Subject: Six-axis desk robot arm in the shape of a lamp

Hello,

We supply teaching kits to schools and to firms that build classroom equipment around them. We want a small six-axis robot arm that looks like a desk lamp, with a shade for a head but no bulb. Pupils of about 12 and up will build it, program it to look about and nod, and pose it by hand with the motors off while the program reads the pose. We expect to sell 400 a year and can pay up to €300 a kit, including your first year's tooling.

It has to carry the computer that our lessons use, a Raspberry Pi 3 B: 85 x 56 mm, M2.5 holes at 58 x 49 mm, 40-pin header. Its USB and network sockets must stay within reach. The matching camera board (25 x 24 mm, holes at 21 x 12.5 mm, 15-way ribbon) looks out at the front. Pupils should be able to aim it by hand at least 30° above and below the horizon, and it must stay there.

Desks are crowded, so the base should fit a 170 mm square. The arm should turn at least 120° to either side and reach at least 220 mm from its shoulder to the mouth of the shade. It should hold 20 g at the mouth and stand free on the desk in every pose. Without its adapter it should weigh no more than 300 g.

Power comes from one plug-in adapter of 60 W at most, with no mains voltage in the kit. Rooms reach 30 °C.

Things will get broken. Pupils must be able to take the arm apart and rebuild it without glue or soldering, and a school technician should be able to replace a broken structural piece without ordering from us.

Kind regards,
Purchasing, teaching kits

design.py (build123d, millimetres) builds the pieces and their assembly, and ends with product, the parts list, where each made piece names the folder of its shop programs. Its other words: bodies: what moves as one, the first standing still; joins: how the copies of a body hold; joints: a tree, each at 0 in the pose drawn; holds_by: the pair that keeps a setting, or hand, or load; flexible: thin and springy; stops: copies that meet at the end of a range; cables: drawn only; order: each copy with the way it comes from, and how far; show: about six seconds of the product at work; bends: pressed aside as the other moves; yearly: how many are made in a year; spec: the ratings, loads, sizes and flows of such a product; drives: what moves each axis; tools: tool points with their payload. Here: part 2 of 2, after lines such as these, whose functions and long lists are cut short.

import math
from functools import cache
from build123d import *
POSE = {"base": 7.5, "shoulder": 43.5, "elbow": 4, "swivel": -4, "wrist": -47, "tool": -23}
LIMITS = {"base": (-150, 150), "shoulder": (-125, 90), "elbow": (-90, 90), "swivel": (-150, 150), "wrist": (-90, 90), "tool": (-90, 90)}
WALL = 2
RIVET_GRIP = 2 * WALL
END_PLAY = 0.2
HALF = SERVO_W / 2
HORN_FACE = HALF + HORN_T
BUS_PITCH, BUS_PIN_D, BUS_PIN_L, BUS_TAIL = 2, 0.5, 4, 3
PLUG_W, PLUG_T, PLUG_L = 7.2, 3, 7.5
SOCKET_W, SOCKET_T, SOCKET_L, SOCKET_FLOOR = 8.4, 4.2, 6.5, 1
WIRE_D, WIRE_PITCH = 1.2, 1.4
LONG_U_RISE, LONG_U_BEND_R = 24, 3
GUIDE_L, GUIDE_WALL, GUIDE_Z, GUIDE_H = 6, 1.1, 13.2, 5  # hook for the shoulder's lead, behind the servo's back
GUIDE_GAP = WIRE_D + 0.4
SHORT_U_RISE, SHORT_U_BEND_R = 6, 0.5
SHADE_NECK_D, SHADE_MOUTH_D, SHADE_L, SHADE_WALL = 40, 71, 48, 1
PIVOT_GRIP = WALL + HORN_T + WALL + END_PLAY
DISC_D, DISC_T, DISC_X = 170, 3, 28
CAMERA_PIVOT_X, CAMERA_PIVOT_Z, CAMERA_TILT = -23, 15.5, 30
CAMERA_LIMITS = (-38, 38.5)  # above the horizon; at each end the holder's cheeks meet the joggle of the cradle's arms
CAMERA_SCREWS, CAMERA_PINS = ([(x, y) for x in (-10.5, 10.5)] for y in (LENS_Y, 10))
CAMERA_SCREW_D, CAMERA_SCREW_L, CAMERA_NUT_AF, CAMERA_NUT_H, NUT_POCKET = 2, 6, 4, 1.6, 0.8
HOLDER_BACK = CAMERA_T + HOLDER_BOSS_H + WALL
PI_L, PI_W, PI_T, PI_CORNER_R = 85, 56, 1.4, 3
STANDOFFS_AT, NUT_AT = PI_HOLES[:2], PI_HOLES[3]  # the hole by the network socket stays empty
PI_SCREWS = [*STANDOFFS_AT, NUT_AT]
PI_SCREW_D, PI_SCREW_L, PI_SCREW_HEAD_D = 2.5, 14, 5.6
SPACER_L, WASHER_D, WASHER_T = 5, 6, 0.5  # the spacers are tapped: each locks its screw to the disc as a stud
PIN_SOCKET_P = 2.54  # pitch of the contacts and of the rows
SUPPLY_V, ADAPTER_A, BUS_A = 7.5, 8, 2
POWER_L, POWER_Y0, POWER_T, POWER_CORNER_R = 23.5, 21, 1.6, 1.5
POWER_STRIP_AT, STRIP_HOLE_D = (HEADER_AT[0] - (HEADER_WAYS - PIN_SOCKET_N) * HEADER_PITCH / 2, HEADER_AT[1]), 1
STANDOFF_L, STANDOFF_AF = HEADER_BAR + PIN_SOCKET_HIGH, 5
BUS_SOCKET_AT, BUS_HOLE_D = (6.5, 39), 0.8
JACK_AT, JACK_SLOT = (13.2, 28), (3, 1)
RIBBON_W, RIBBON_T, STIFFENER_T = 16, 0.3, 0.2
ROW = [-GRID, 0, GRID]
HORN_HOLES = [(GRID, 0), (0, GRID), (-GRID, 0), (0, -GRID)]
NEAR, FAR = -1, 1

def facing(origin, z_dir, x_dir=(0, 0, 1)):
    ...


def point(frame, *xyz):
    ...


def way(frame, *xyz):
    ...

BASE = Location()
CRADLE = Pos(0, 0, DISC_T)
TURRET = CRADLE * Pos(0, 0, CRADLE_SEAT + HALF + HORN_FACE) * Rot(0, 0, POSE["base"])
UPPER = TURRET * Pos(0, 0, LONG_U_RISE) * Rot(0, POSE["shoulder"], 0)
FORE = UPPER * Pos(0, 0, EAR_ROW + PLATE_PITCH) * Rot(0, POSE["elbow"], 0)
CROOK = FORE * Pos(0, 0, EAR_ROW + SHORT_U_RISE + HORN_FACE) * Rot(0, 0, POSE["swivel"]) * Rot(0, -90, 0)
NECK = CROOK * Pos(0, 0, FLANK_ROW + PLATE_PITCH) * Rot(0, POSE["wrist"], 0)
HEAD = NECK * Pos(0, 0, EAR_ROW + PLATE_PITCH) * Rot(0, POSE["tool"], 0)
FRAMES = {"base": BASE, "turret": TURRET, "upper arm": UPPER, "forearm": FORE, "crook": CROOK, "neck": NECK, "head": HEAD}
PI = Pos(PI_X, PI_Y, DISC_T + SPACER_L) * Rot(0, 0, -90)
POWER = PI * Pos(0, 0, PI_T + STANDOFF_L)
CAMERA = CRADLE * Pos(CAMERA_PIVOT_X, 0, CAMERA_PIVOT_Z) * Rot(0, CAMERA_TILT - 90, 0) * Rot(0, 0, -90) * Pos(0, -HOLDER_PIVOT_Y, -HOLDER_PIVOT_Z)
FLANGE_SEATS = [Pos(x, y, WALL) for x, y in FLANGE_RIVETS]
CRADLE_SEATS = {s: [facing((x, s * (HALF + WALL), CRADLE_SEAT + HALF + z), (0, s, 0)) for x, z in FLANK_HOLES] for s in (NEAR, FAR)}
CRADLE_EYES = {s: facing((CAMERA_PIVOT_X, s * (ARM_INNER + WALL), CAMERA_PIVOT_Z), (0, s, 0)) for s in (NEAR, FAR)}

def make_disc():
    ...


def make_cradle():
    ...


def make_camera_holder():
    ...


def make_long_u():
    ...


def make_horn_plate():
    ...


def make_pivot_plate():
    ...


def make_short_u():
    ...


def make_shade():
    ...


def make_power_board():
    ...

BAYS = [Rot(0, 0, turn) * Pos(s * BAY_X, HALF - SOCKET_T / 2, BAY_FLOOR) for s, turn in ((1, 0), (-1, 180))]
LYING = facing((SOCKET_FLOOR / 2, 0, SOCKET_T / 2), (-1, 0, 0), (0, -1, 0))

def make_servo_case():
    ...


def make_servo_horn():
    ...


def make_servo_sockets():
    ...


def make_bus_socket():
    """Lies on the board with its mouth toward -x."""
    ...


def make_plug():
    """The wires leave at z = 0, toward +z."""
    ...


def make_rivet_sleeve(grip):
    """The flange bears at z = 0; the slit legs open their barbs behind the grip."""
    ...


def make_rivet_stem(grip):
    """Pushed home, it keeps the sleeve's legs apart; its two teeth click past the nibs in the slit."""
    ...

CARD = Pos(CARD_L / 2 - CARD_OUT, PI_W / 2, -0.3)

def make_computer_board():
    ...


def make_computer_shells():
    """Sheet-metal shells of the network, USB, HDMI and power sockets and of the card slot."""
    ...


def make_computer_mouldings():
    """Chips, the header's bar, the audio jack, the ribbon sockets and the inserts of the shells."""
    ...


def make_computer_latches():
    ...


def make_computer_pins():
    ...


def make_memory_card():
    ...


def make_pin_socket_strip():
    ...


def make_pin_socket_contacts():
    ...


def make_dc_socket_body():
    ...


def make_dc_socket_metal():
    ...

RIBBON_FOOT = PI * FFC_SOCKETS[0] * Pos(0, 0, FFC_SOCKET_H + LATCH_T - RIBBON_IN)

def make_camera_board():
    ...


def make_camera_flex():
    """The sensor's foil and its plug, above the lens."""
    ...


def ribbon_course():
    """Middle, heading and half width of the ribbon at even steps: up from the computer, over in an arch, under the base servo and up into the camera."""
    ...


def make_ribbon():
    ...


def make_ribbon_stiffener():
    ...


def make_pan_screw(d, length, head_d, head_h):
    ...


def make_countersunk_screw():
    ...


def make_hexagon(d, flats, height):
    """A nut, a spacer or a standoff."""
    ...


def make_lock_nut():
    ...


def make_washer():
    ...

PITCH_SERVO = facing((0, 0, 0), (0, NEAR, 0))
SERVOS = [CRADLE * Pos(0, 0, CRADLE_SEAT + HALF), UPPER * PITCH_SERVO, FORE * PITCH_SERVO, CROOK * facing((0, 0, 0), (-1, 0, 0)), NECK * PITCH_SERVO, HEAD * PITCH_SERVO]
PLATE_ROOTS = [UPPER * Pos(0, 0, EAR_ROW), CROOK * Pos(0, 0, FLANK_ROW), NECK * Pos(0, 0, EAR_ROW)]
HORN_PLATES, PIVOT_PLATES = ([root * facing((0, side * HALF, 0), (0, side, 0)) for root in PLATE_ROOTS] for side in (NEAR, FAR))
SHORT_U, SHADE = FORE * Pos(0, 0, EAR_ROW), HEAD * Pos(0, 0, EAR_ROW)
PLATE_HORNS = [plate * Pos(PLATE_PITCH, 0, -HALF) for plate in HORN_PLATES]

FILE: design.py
# Each horn stands at the middle of its servo's 300 degrees when the arm is upright
HORNS = [TURRET * Pos(0, 0, -HORN_FACE), TURRET * Pos(0, 0, LONG_U_RISE) * PITCH_SERVO, PLATE_HORNS[0],
         SHORT_U * Pos(0, 0, SHORT_U_RISE + HORN_FACE) * Rot(0, 180, 0), PLATE_HORNS[1], PLATE_HORNS[2]]
PIVOTS = [SERVOS[k] * Rot(180, 0, 0) * Pos(0, 0, HORN_FACE + WALL + END_PLAY) for k in (1, 2, 4, 5)]
BUS_SOCKET = POWER * Pos(*BUS_SOCKET_AT, POWER_T)
JACK = POWER * Pos(*JACK_AT, POWER_T) * Rot(0, 0, -90)
HEADER_SOCKET = POWER * Pos(*POWER_STRIP_AT) * Rot(180, 0, 90) * Pos(PIN_SOCKET_P / 2, 0, 0)


def on_horn(k):
    return [HORNS[k] * Pos(x, y, HORN_FACE + WALL) for x, y in HORN_HOLES]


def in_row(root, side):
    return [root * facing((x, side * (HALF + WALL), 0), (0, side, 0)) for x in ROW]


def in_cradle(seats):
    return [CRADLE * seat for seat in seats]


# Sets of rivets: colour, body, the piece under the heads, the piece behind it, places
RIVETS = {
    "flange": ("Blue", "base", "Cradle-1", "Disc-1", in_cradle(FLANGE_SEATS)),
    "cradle near": ("Red", "base", "Cradle-1", "Servo case-1", in_cradle(CRADLE_SEATS[NEAR])),
    "cradle far": ("Red", "base", "Cradle-1", "Servo case-1", in_cradle(CRADLE_SEATS[FAR])),
    "camera near": ("Blue", "camera", "Cradle-1", "Camera holder-1", in_cradle([CRADLE_EYES[NEAR]])),
    "camera far": ("White", "camera", "Cradle-1", "Camera holder-1", in_cradle([CRADLE_EYES[FAR]])),
    "base horn": ("Green", "turret", "Long U-1", "Servo horn-1", on_horn(0)),
    "shoulder horn": ("Yellow", "turret", "Long U-1", "Servo horn-2", on_horn(1)),
    "upper arm near": ("Blue", "upper arm", "Horn plate-1", "Servo case-2", in_row(PLATE_ROOTS[0], NEAR)),
    "upper arm far": ("Blue", "upper arm", "Pivot plate-1", "Servo case-2", in_row(PLATE_ROOTS[0], FAR)),
    "elbow horn": ("Yellow", "upper arm", "Horn plate-1", "Servo horn-3", on_horn(2)),
    "forearm near": ("Red", "forearm", "Short U-1", "Servo case-3", in_row(SHORT_U, NEAR)),
    "forearm far": ("Green", "forearm", "Short U-1", "Servo case-3", in_row(SHORT_U, FAR)),
    "swivel horn": ("Green", "forearm", "Short U-1", "Servo horn-4", on_horn(3)),
    "crook near": ("Yellow", "crook", "Horn plate-2", "Servo case-4", in_row(PLATE_ROOTS[1], NEAR)),
    "crook far": ("Red", "crook", "Pivot plate-2", "Servo case-4", in_row(PLATE_ROOTS[1], FAR)),
    "wrist horn": ("Green", "crook", "Horn plate-2", "Servo horn-5", on_horn(4)),
    "neck near": ("Yellow", "neck", "Horn plate-3", "Servo case-5", in_row(PLATE_ROOTS[2], NEAR)),
    "neck far": ("Green", "neck", "Pivot plate-3", "Servo case-5", in_row(PLATE_ROOTS[2], FAR)),
    "tool horn": ("Yellow", "neck", "Horn plate-3", "Servo horn-6", on_horn(5)),
    "shade near": ("White", "head", "Shade-1", "Servo case-6", in_row(SHADE, NEAR)),
    "shade far": ("White", "head", "Shade-1", "Servo case-6", in_row(SHADE, FAR)),
    "shoulder pivot": ("Grey", "upper arm", None, "Servo case-2", PIVOTS[0:1]),
    "elbow pivot": ("Grey", "forearm", None, "Servo case-3", PIVOTS[1:2]),
    "wrist pivot": ("Grey", "neck", None, "Servo case-5", PIVOTS[2:3]),
    "tool pivot": ("Grey", "head", None, "Servo case-6", PIVOTS[3:4]),
}
COLOURS = {"Yellow": "#f5b021", "Blue": "#1287dc", "Red": "#f23f14", "Green": "#a6cc4a", "White": "#eeeeee", "Grey": "#8d9094"}


def rivets_of(colour):
    return [place for its, *_, places in RIVETS.values() if its == colour for place in places]


def rivet_copies(name, part):
    """Copy names of the sleeves or stems of one set."""
    colour, places = RIVETS[name][0], RIVETS[name][-1]
    before = sum(len(r[-1]) for r in list(RIVETS.values())[:list(RIVETS).index(name)] if r[0] == colour)
    return [f"{colour} rivet {part}-{before + n + 1}" for n in range(len(places))]


# Plugs, two to a lead, down the chain: body, the socket's copy, place
SEATED = Pos(0, 0, SOCKET_FLOOR + PLUG_L)
PLUG_LIFT = SOCKET_L - SOCKET_FLOOR + 1  # frees a plug from its socket
CHAIN = [(0, 0), (0, 1), (1, 0), (1, 1), (2, 1), (2, 0), (3, 0), (3, 1), (4, 1), (4, 0), (5, 1)]  # servo, bay
SERVO_BODIES = ["base", "upper arm", "forearm", "crook", "neck", "head"]
PLUGS = [("base", "Bus socket-1", BUS_SOCKET * LYING * SEATED)] + [(SERVO_BODIES[k], f"Servo sockets-{k + 1}", SERVOS[k] * BAYS[bay] * SEATED) for k, bay in CHAIN]

IN_GUIDE = [("turret", x, HORN_FACE - GUIDE_GAP / 2, GUIDE_Z + GUIDE_WALL + 1.5 * WIRE_PITCH) for x in (GUIDE_L / 2, -GUIDE_L / 2)]

# The way of each lead between its plugs, in the frames of the links that it passes; each has 10 or more to spare at the ends of its joints' ranges.
# The first passes between the memory card and the adapter's plug. The second keeps the base's slack behind the long U and goes forward in the hook,
# beside the servo's back, so that it never crosses the floor's edge on which the shoulder closes. The fourth keeps the swivel's slack on the far side.
ROUTES = [
    [("base", 76, 27.5, 22.5), ("base", 73.5, 32, 16), ("base", 64, 33, 14), ("base", 48, 34, 14), ("base", 30, 38, 15),
     ("base", 12, 40, 20), ("base", -1, 35, 26), ("base", 0, 26, 26.5), ("base", 7, 20, 24), ("base", 9, 12.5, 23)],
    [("base", 9, -12, 23), ("base", 10.5, -20, 26.5), ("base", 13, -22, 36), ("turret", 17, -14, 9), ("turret", 19, -2, 8),
     ("turret", 27, 10, 8.5), ("turret", 33, 23, 9), ("turret", 27, 30, 10), ("turret", 19.5, 23, 12), ("turret", 12.5, 15, 14), *IN_GUIDE,
     ("turret", -10, 13.5, 16), ("upper arm", -5.5, 8, -18), ("upper arm", -6, -2, -18), ("upper arm", -16, -9, -8), ("upper arm", -16.5, -11.5, 5), ("upper arm", -12, -5, 9)],
    [("upper arm", 12.5, -5, 9), ("upper arm", 17, -12, 9), ("upper arm", 21, -27, 12), ("upper arm", 22, -37, 24), ("upper arm", 21, -36, 44),
     ("forearm", 16.5, -30, 5), ("forearm", 17, -15, 12.5), ("forearm", 12, -5, 9.5)],
    [("forearm", -13, -5.5, 10), ("forearm", -16.5, -7.5, 14), ("forearm", -16.5, -6.5, 20), ("forearm", -13, -5, 23.5), ("forearm", -0.5, -2, 23.5),
     ("forearm", 12.5, 3, 24), ("forearm", 25, 8, 23), ("forearm", 36, 18, 23), ("forearm", 34, 30, 24), ("forearm", 19, 32, 27), ("forearm", 3, 24, 31),
     ("crook", -5.5, 13, 8)],
    [("crook", -6, -12.5, 8), ("crook", -11.5, -14.5, 10.5), ("crook", -15, -12, 17), ("crook", -14.5, -9, 27.5), ("crook", -3, -7, 31),
     ("crook", 7, -9, 31), ("neck", 9, -10, -18), ("neck", 20, -8, -4), ("neck", 18.5, -8, 6.5), ("neck", 12, -4.5, 9)],
    [("neck", -12, -4.5, 9), ("neck", -18, -9, 11), ("neck", -23, -9, 19), ("neck", -19, -9, 29), ("neck", -9, -8, 33.5),
     ("neck", 2, -6, 34), ("head", 10, -6, -14), ("head", 14.5, -9, -3), ("head", 15, -10, 5), ("head", 12, -5, 9)],
]


def lead(k):
    """Ground, supply and data wire of one lead, side by side. They twist evenly from plug to plug, but stand one above the other in the long U's hook."""
    (first_body, _, first), (last_body, _, last) = PLUGS[2 * k:2 * k + 2]
    bodies = [first_body, *(body for body, *_ in ROUTES[k]), last_body]
    points = [first.position, *(point(FRAMES[body], *xyz) for body, *xyz in ROUTES[k]), last.position]
    headings = [way(first, 0, 0, 1), *(((b - a).normalized() + (c - b).normalized()).normalized() for a, b, c in zip(points, points[1:], points[2:])), way(last, 0, 0, -1)]
    held = {0: way(first, 1, 0, 0), len(points) - 1: way(last, 1, 0, 0)}
    for n, stop in enumerate(ROUTES[k], 1):
        if stop in IN_GUIDE:
            held[n], headings[n] = way(TURRET, 0, 0, 1), way(TURRET, -1, 0, 0)
    sides, marks = [held[0]], sorted(held)
    for start, end in zip(marks, marks[1:]):
        run = [held[start]]
        for before, heading in zip(headings[start:end], headings[start + 1:]):
            run.append(run[-1] - (before + heading) * (run[-1].dot(heading) / (1 + before.dot(heading))))
        twist, steps = run[-1].get_signed_angle(held[end], headings[end]), end - start
        sides += [run[n].rotate(Axis((0, 0, 0), headings[start + n]), twist * min((n - 1) / max(steps - 2, 1), 1)) for n in range(1, steps + 1)]
    gaps = [BUS_PITCH, *[WIRE_PITCH] * (len(points) - 2), BUS_PITCH]
    return [{"d": WIRE_D, "finish": "black plastic", "through": [[body, at + side * (wire * gap), heading] for body, at, side, gap, heading in zip(bodies, points, sides, gaps, headings)]}
            for wire in (-1, 0, 1)]


def ribbon_core(side):
    """The outer cores of the ribbon, which carry the camera's supply and ground."""
    course = ribbon_course()[::2]
    bodies = ["base"] * (len(course) - 2) + ["camera"] * 2
    return {"d": RIBBON_T, "finish": "#e6e8f0 plastic", "through": [[body, at + across * side, heading] for body, (at, heading, across) in zip(bodies, course)]}


def riveting(name):
    return {"put": rivet_copies(name, "sleeve") + rivet_copies(name, "stem"), "from": way(RIVETS[name][-1][0], 0, 0, 1), "travel": 10}


def plugging(k):
    place = PLUGS[k][2]
    return {"put": [f"Plug-{k + 1}"], "path": [way(place, 0, 0, PLUG_LIFT), way(place, 0, 2 * SOCKET_T, 0)]}


def servo(n):
    return [f"Servo case-{n}", f"Servo horn-{n}", f"Servo sockets-{n}"]


def put(copies, frame, x, y, z, travel=30):
    return {"put": copies, "from": way(frame, x, y, z), "travel": travel}


def numbered(name, count):
    return [f"{name}-{n + 1}" for n in range(count)]


if __name__ == "__main__":
    case, horn, sockets, plug = make_servo_case(), make_servo_horn(), make_servo_sockets(), make_plug()
    horn_plate, pivot_plate = make_horn_plate(), make_pivot_plate()
    sleeve, stem = make_rivet_sleeve(RIVET_GRIP), make_rivet_stem(RIVET_GRIP)
    long_sleeve, long_stem = make_rivet_sleeve(PIVOT_GRIP), make_rivet_stem(PIVOT_GRIP)
    spacer, standoff = make_hexagon(PI_SCREW_D, STANDOFF_AF, SPACER_L), make_hexagon(PI_SCREW_D, STANDOFF_AF, STANDOFF_L)
    pi_screw, board_screw = make_countersunk_screw(), make_pan_screw(PI_SCREW_D, 6, 5, 2.1)
    camera_screw, camera_nut = make_pan_screw(CAMERA_SCREW_D, CAMERA_SCREW_L, 4, 1.6), make_hexagon(CAMERA_SCREW_D, CAMERA_NUT_AF, CAMERA_NUT_H)
    assembly = Compound(children=[
        Pos(DISC_X, 0, 0) * make_disc(),  # Disc-1
        CRADLE * make_cradle(),  # Cradle-1
        CAMERA * make_camera_holder(),  # Camera holder-1
        TURRET * make_long_u(),  # Long U-1
        *[place * horn_plate for place in HORN_PLATES],  # Horn plate
        *[place * pivot_plate for place in PIVOT_PLATES],  # Pivot plate
        SHORT_U * make_short_u(),  # Short U-1
        SHADE * make_shade(),  # Shade-1
        POWER * make_power_board(),  # Power board-1
        *[place * case for place in SERVOS],  # Servo case
        *[place * horn for place in HORNS],  # Servo horn
        *[place * sockets for place in SERVOS],  # Servo sockets
        *[place * plug for *_, place in PLUGS],  # Plug
        *[place * sleeve for place in rivets_of("Yellow")],  # Yellow rivet sleeve
        *[place * stem for place in rivets_of("Yellow")],  # Yellow rivet stem
        *[place * sleeve for place in rivets_of("Blue")],  # Blue rivet sleeve
        *[place * stem for place in rivets_of("Blue")],  # Blue rivet stem
        *[place * sleeve for place in rivets_of("Red")],  # Red rivet sleeve
        *[place * stem for place in rivets_of("Red")],  # Red rivet stem
        *[place * sleeve for place in rivets_of("Green")],  # Green rivet sleeve
        *[place * stem for place in rivets_of("Green")],  # Green rivet stem
        *[place * sleeve for place in rivets_of("White")],  # White rivet sleeve
        *[place * stem for place in rivets_of("White")],  # White rivet stem
        *[place * long_sleeve for place in rivets_of("Grey")],  # Grey rivet sleeve
        *[place * long_stem for place in rivets_of("Grey")],  # Grey rivet stem
        PI * make_computer_board(),  # Computer board-1
        PI * make_computer_shells(),  # Computer shells-1
        PI * make_computer_mouldings(),  # Computer mouldings-1
        PI * make_computer_latches(),  # Computer latches-1
        PI * make_computer_pins(),  # Computer pins-1
        PI * CARD * make_memory_card(),  # Memory card-1
        *[PI * Pos(x, y, -SPACER_L) * spacer for x, y in PI_SCREWS],  # Spacer
        *[PI * Pos(x, y, -SPACER_L - DISC_T) * Rot(180, 0, 0) * pi_screw for x, y in PI_SCREWS],  # Computer screw
        PI * Pos(*NUT_AT, PI_T) * make_washer(),  # Washer-1
        PI * Pos(*NUT_AT, PI_T + WASHER_T) * make_lock_nut(),  # Computer nut-1
        *[PI * Pos(x, y, PI_T) * Rot(0, 0, 30) * standoff for x, y in STANDOFFS_AT],  # Standoff
        *[POWER * Pos(x, y, POWER_T) * board_screw for x, y in STANDOFFS_AT],  # Board screw
        HEADER_SOCKET * make_pin_socket_strip(),  # Header socket-1
        HEADER_SOCKET * make_pin_socket_contacts(),  # Header contacts-1
        JACK * make_dc_socket_body(),  # Jack body-1
        JACK * make_dc_socket_metal(),  # Jack contacts-1
        BUS_SOCKET * make_bus_socket(),  # Bus socket-1
        CAMERA * make_camera_board(),  # Camera-1
        CAMERA * make_camera_flex(),  # Camera foil-1
        *[CAMERA * Pos(x, y) * camera_screw for x, y in CAMERA_SCREWS],  # Camera screw
        *[CAMERA * Pos(x, y, NUT_POCKET - HOLDER_BACK) * Rot(180, 0, 30) * camera_nut for x, y in CAMERA_SCREWS],  # Camera nut
        Location() * make_ribbon(),  # Ribbon-1
        RIBBON_FOOT * make_ribbon_stiffener(),  # Ribbon stiffener-1
    ])

SERVO = "smart servo Dynamixel XL-320, 7.4 V 1.1 A, 238:1, 0.39 N m, 114 rpm"
STALL = 0.39
COMPUTER = "single-board computer Raspberry Pi 3 B, 5 V 1.2 A"
CAMERA_MODULE = "camera module for Raspberry Pi, 5 megapixels, 25 x 24"
RIBBON = "flat flexible cable, 15 ways, 1 mm pitch, 150 long"
DC_SOCKET = "DC barrel socket 5.5 x 2.1, for boards, high-current version, 24 V 8 A"
PIN_SOCKET = "pin header, female 2x5, 2.54 mm pitch, 8.5 mm high"
PRINTED = {"Cradle": "cradle", "Camera holder": "camera_holder", "Long U": "long_u", "Horn plate": "horn_plate", "Pivot plate": "pivot_plate", "Short U": "short_u", "Shade": "shade"}
LINKS = {
    "base": [],
    "turret": ["Long U-1", "Servo horn-1", "Servo horn-2"],
    "upper arm": ["Servo case-2", "Servo sockets-2", "Horn plate-1", "Pivot plate-1", "Servo horn-3"],
    "forearm": ["Servo case-3", "Servo sockets-3", "Short U-1", "Servo horn-4"],
    "crook": ["Servo case-4", "Servo sockets-4", "Horn plate-2", "Pivot plate-2", "Servo horn-5"],
    "neck": ["Servo case-5", "Servo sockets-5", "Horn plate-3", "Pivot plate-3", "Servo horn-6"],
    "head": ["Servo case-6", "Servo sockets-6", "Shade-1"],
    "camera": ["Camera holder-1", "Camera-1", "Camera foil-1", *numbered("Camera screw", 2), *numbered("Camera nut", 2)],
}
AXES = [(TURRET, (0, 0, 1)), (UPPER, (0, 1, 0)), (FORE, (0, 1, 0)), (CROOK, (1, 0, 0)), (NECK, (0, 1, 0)), (HEAD, (0, 1, 0))]

product = {
    "name": "Six-axis desk robot arm with lampshade",
    "yearly": 400,
    "pieces": {
        "Disc": {"folder": "disc", "material": "plywood", "finish": "plywood"},
        **{name: {"folder": folder, "material": "PLA", "finish": "white plastic"} for name, folder in PRINTED.items()},
        "Power board": {"folder": "power_board", "material": "FR4", "finish": "#1d6b4a plastic"},
        "Servo case": {"bought": SERVO, "material": "PC", "finish": "#26262a plastic", "grams": 15.2},
        "Servo horn": {"bought": SERVO, "material": "acetal (POM)", "finish": "black plastic", "grams": 1.2},
        "Servo sockets": {"bought": SERVO, "material": "PA6", "finish": "#d8d6d0 plastic", "grams": 0.3},
        "Plug": {"bought": "keyed plug of a three-wire servo lead, 2 mm pitch, 2 A", "material": "PA6", "finish": "#d8d6d0 plastic", "grams": 0.2},
        **{f"{colour} rivet {part}": {"bought": f"OLLO two-piece snap rivet 4 mm, {'long' if colour == 'Grey' else 'short'}, {colour.lower()}", "material": "acetal (POM)",
                                      "finish": f"{tint} plastic", "grams": 0.05, "flexible": part == "sleeve"} for colour, tint in COLOURS.items() for part in ("sleeve", "stem")},
        "Computer board": {"bought": COMPUTER, "material": "FR4", "finish": "#1d6b4a plastic", "grams": 19},
        "Computer shells": {"bought": COMPUTER, "material": "steel, nickel-plated", "finish": "nickel", "grams": 14},
        "Computer mouldings": {"bought": COMPUTER, "material": "PBT-GF30", "finish": "black plastic", "grams": 8},
        "Computer latches": {"bought": COMPUTER, "material": "PA6", "finish": "white plastic", "grams": 0.3},
        "Computer pins": {"bought": COMPUTER, "material": "brass, gold flash", "finish": "gold", "grams": 0.8},
        "Memory card": {"bought": "microSD memory card 8 GB", "material": "PC", "finish": "black plastic", "grams": 0.3},
        "Spacer": {"bought": "hexagon standoff M2.5 x 5, female-female, 5 across flats, brass", "material": "brass", "finish": "brass", "grams": 0.76,
                   "threads": [{"male": False, "d": PI_SCREW_D, "pitch": 0.45, "from": [0, 0, 0], "to": [0, 0, SPACER_L]}]},
        "Computer screw": {"bought": "ISO10642 M2.5x14"},
        "Washer": {"bought": "NYLON M2.5"},
        "Computer nut": {"bought": "ISO10511 M2.5"},
        "Standoff": {"bought": "hexagon standoff M2.5 x 11, female-female, 5 across flats, brass", "material": "brass", "finish": "brass", "grams": 1.6,
                     "threads": [{"male": False, "d": PI_SCREW_D, "pitch": 0.45, "from": [0, 0, z], "to": [0, 0, STANDOFF_L / 2]} for z in (0, STANDOFF_L)]},
        "Board screw": {"bought": "ISO7045 M2.5x6"},
        "Header socket": {"bought": PIN_SOCKET, "material": "PBT-GF30", "finish": "black plastic", "grams": 0.38},
        "Header contacts": {"bought": PIN_SOCKET, "material": "phosphor bronze, gold flash", "finish": "gold", "grams": 0.05},
        "Jack body": {"bought": DC_SOCKET, "material": "PBT-GF30", "finish": "black plastic", "grams": 1.2},
        "Jack contacts": {"bought": DC_SOCKET, "material": "brass, nickel-plated", "finish": "nickel", "grams": 0.4},
        "Bus socket": {"bought": "keyed board socket, 3 pins, 2 mm pitch, 2 A", "material": "PA6", "finish": "#d8d6d0 plastic", "grams": 0.2},
        "Camera": {"bought": CAMERA_MODULE, "material": "FR4", "finish": "black plastic", "grams": 2.8},
        "Camera foil": {"bought": CAMERA_MODULE, "material": "polyimide", "finish": "#6b3d1c plastic", "grams": 0.1},
        "Camera screw": {"bought": "ISO7045 M2x6", "finish": "blackened steel"},
        "Camera nut": {"bought": "ISO4032 M2"},
        "Ribbon": {"bought": RIBBON, "material": "copper strips in PET", "finish": "#e6e8f0 plastic", "grams": 1, "flexible": True},
        "Ribbon stiffener": {"bought": RIBBON, "material": "PET", "finish": "#1a9be0 plastic", "grams": 0.05},
    },
    "bodies": {body: copies + [f"Plug-{k + 1}" for k, (its, *_) in enumerate(PLUGS) if its == body]
               + [copy for name, rivets in RIVETS.items() if rivets[1] == body for part in ("sleeve", "stem") for copy in rivet_copies(name, part)]
               for body, copies in LINKS.items()},
    "joins": [
        *[[copy, behind, "snap"] for name, (_, _, _, behind, _) in RIVETS.items() for copy in rivet_copies(name, "sleeve")],
        *[[stem, sleeve, "snap"] for name in RIVETS for stem, sleeve in zip(rivet_copies(name, "stem"), rivet_copies(name, "sleeve"))],
        *[[f"Plug-{k + 1}", socket, "press"] for k, (_, socket, _) in enumerate(PLUGS)],  # held by their contacts and a friction latch
        *[[part, "Power board-1", "solder"] for part in ("Header contacts-1", "Bus socket-1")],
        ["Jack body-1", "Power board-1", "solder"],  # it is the jack's three terminals that are soldered, in their slots
        ["Memory card-1", "Computer shells-1", "press"],  # held by the slot's contact springs
        ["Ribbon-1", "Computer latches-1", "press"],  # here and in the camera module, a sliding latch presses the end onto its contacts
    ],
    "bends": [["Ribbon-1", "Camera-1"]],
    "joints": [{"name": name, "type": "hinge", "on": on, "moves": moves, "at": frame.position, "axis": way(frame, *axis), "range": [limit - POSE[name] for limit in LIMITS[name]]}
               for name, on, moves, (frame, axis) in zip(POSE, list(LINKS), list(LINKS)[1:], AXES)]
              + [{"name": "camera tilt", "type": "hinge", "on": "base", "moves": "camera", "at": point(CRADLE, CAMERA_PIVOT_X, 0, CAMERA_PIVOT_Z), "axis": [0, 1, 0],
                  "range": [limit - CAMERA_TILT for limit in CAMERA_LIMITS], "holds_by": [*rivet_copies("camera near", "sleeve"), "Cradle-1"]}],
    "stops": [{"joint": "camera tilt", "at": limit - CAMERA_TILT, "between": ["Camera holder-1", "Cradle-1"]} for limit in CAMERA_LIMITS],
    # Peak is the stall torque, speed that without load. No lasting torque is published: a third of stall is an estimate.
    # No brakes: without power the arm sinks. Each servo's heat cut-out is set to 50 C, for the PLA on its case.
    "drives": [{"joint": name, "by": [f"Servo case-{k + 1}", f"Servo horn-{k + 1}"], "rated": round(STALL / 3, 2), "peak": STALL, "speed": 684, "brake": False} for k, name in enumerate(POSE)],
    "tools": [{"on": "Shade-1", "at": point(SHADE, 0, 0, SHORT_U_RISE - WALL + SHADE_L), "payload_kg": 0.02}],
    # Rails: 7.5 V 8 A from the mains adapter at the jack, enough for six stalled servos (6.6 A) and the computer (1.2 A) at once, in two branches.
    # Ahead of both, a cut-off (comparator and transistor, for 30 V and 10 A) connects them only below 8.1 V, +-0.1 V: a 12 V adapter fits the jack, and the servos bear 8.4 V.
    # Servo bus, 7.5 V: a resettable fuse holds the 2 A that the plugs bear for good, passes the starting peaks, and opens within seconds on a blocked arm
    # or a pinched lead; a transistor blocks a reversed adapter. Holding the payload at full stretch takes 1 A.
    # Computer, 5 V 1.5 A through the header: its own 2 A fuse, a diode and a step-down converter; 3.3 V 10 mA from a regulator for the bus buffer;
    # 3.3 V 0.25 A from the computer through the ribbon to the camera.
    # Each servo holds its own bridge, potentiometer and temperature sensor, and draws 1.1 A at stall.
    # Lead 1 runs from the power board to the base servo, and leads 2 to 6 on to shoulder, elbow, swivel, wrist and tool: ground, 7.5 V and 1 Mbit/s data.
    # There is no brake, fan or stop button: pulling the barrel plug cuts all drives.
    "cables": [wire for k in range(len(ROUTES)) for wire in lead(k)] + [ribbon_core(side) for side in (NEAR, FAR)],
    "order": [
        {"put": ["Disc-1"]},
        # The spacers lock the three screws to the bare disc; from here on all work is from above
        put(numbered("Computer screw", 3), BASE, 0, 0, -1, 16), put(numbered("Spacer", 3), BASE, 0, 0, 1, 15),
        {"group": "computer", "steps": [{"put": [f"Computer {part}-1" for part in ("board", "shells", "mouldings", "latches", "pins")]}, put(["Memory card-1"], PI, -1, 0, 0, 15)]},
        put(["@computer"], BASE, 0, 0, 1, 15), put(["Washer-1"], BASE, 0, 0, 1, 10), put(["Computer nut-1", *numbered("Standoff", 2)], BASE, 0, 0, 1, 10),
        {"group": "power board", "steps": [{"put": ["Power board-1"]}, put(["Header socket-1", "Header contacts-1"], BASE, 0, 0, -1, 10),
                                           put(["Jack body-1", "Jack contacts-1"], BASE, 0, 0, 1, 10), put(["Bus socket-1"], BASE, 0, 0, 1, 10)]},
        put(["@power board"], BASE, 0, 0, 1, 15), put(numbered("Board screw", 2), BASE, 0, 0, 1, 10),
        put(["Cradle-1"], BASE, 0, 0, 1), riveting("flange"),
        # The ribbon is latched in the loose camera module, and lies down between the ledges of the empty cradle
        {"group": "camera", "steps": [{"put": ["Camera-1", "Camera foil-1"]}, put(["Ribbon-1", "Ribbon stiffener-1"], CAMERA, 0, -1, 0, 6), put(["Camera holder-1"], CAMERA, 0, 0, -1, 6),
                                      put(numbered("Camera nut", 2), CAMERA, 0, 0, -1, 6), put(numbered("Camera screw", 2), CAMERA, 0, 0, 1, 10)]},
        put(["@camera"], BASE, 0, 0, 1, 40), riveting("camera near"), riveting("camera far"),
        # Leads 1 and 2 are passed in through the windows and plugged into the loose base servo; they draw back through the grooves as it is lowered
        {"group": "base servo", "steps": [{"put": servo(1)}, plugging(1), plugging(2), put(["Long U-1"], BASE, 0, 0, 1), riveting("base horn")]},
        put(["@base servo"], BASE, 0, 0, 1), riveting("cradle near"), riveting("cradle far"),
        # Lead 2 is laid in the long U's hook before the shoulder servo goes in
        put(servo(2), UPPER, 0, 0, 1), riveting("shoulder horn"), riveting("shoulder pivot"),
        put(["Horn plate-1"], UPPER, 0, NEAR, 0), riveting("upper arm near"), put(["Pivot plate-1"], UPPER, 0, FAR, 0), riveting("upper arm far"),
        put(servo(3), FORE, 0, 0, 1), riveting("elbow horn"), riveting("elbow pivot"),
        {"group": "swivel servo", "steps": [{"put": servo(4)}, put(["Short U-1"], FORE, 0, 0, -1), riveting("swivel horn")]},
        # Lead 4 is laid between the elbow servo's ears before the short U goes over them
        put(["@swivel servo"], FORE, 1, 0, 0), riveting("forearm near"), riveting("forearm far"),
        put(["Horn plate-2"], CROOK, 0, NEAR, 0), riveting("crook near"), put(["Pivot plate-2"], CROOK, 0, FAR, 0), riveting("crook far"),
        put(servo(5), NECK, 0, 0, 1), riveting("wrist horn"), riveting("wrist pivot"),
        put(["Horn plate-3"], NECK, 0, NEAR, 0), riveting("neck near"), put(["Pivot plate-3"], NECK, 0, FAR, 0), riveting("neck far"),
        put(servo(6), HEAD, 0, 0, 1), riveting("tool horn"), riveting("tool pivot"),
        put(["Shade-1"], HEAD, 0, 0, 1), riveting("shade near"), riveting("shade far"),
        *[plugging(k) for k in range(len(PLUGS)) if k not in (1, 2)],
    ],
    "show": [
        {"move": {"shoulder": -30, "elbow": -15, "wrist": 45, "tool": 35}, "seconds": 1},
        {"move": {"base": 70, "swivel": 35, "tool": 10}, "seconds": 1},
        {"move": {"base": -85, "swivel": -45, "wrist": 30}, "seconds": 1.4},
        {"move": {"base": -20, "swivel": 5, "shoulder": -65, "elbow": -10, "wrist": 70, "tool": -10}, "seconds": 1.1},
        {"move": {"tool": 45, "wrist": 60}, "seconds": 0.5},
        {"move": {"base": 0, "shoulder": 0, "elbow": 0, "swivel": 0, "wrist": 0, "tool": 0}, "seconds": 1.2},
    ],
    "spec": {"grams": 270, "volts": SUPPLY_V, "watts": SUPPLY_V * ADAPTER_A, "loads": [{"joint": name, "newton_metres": STALL} for name in POSE]},
}
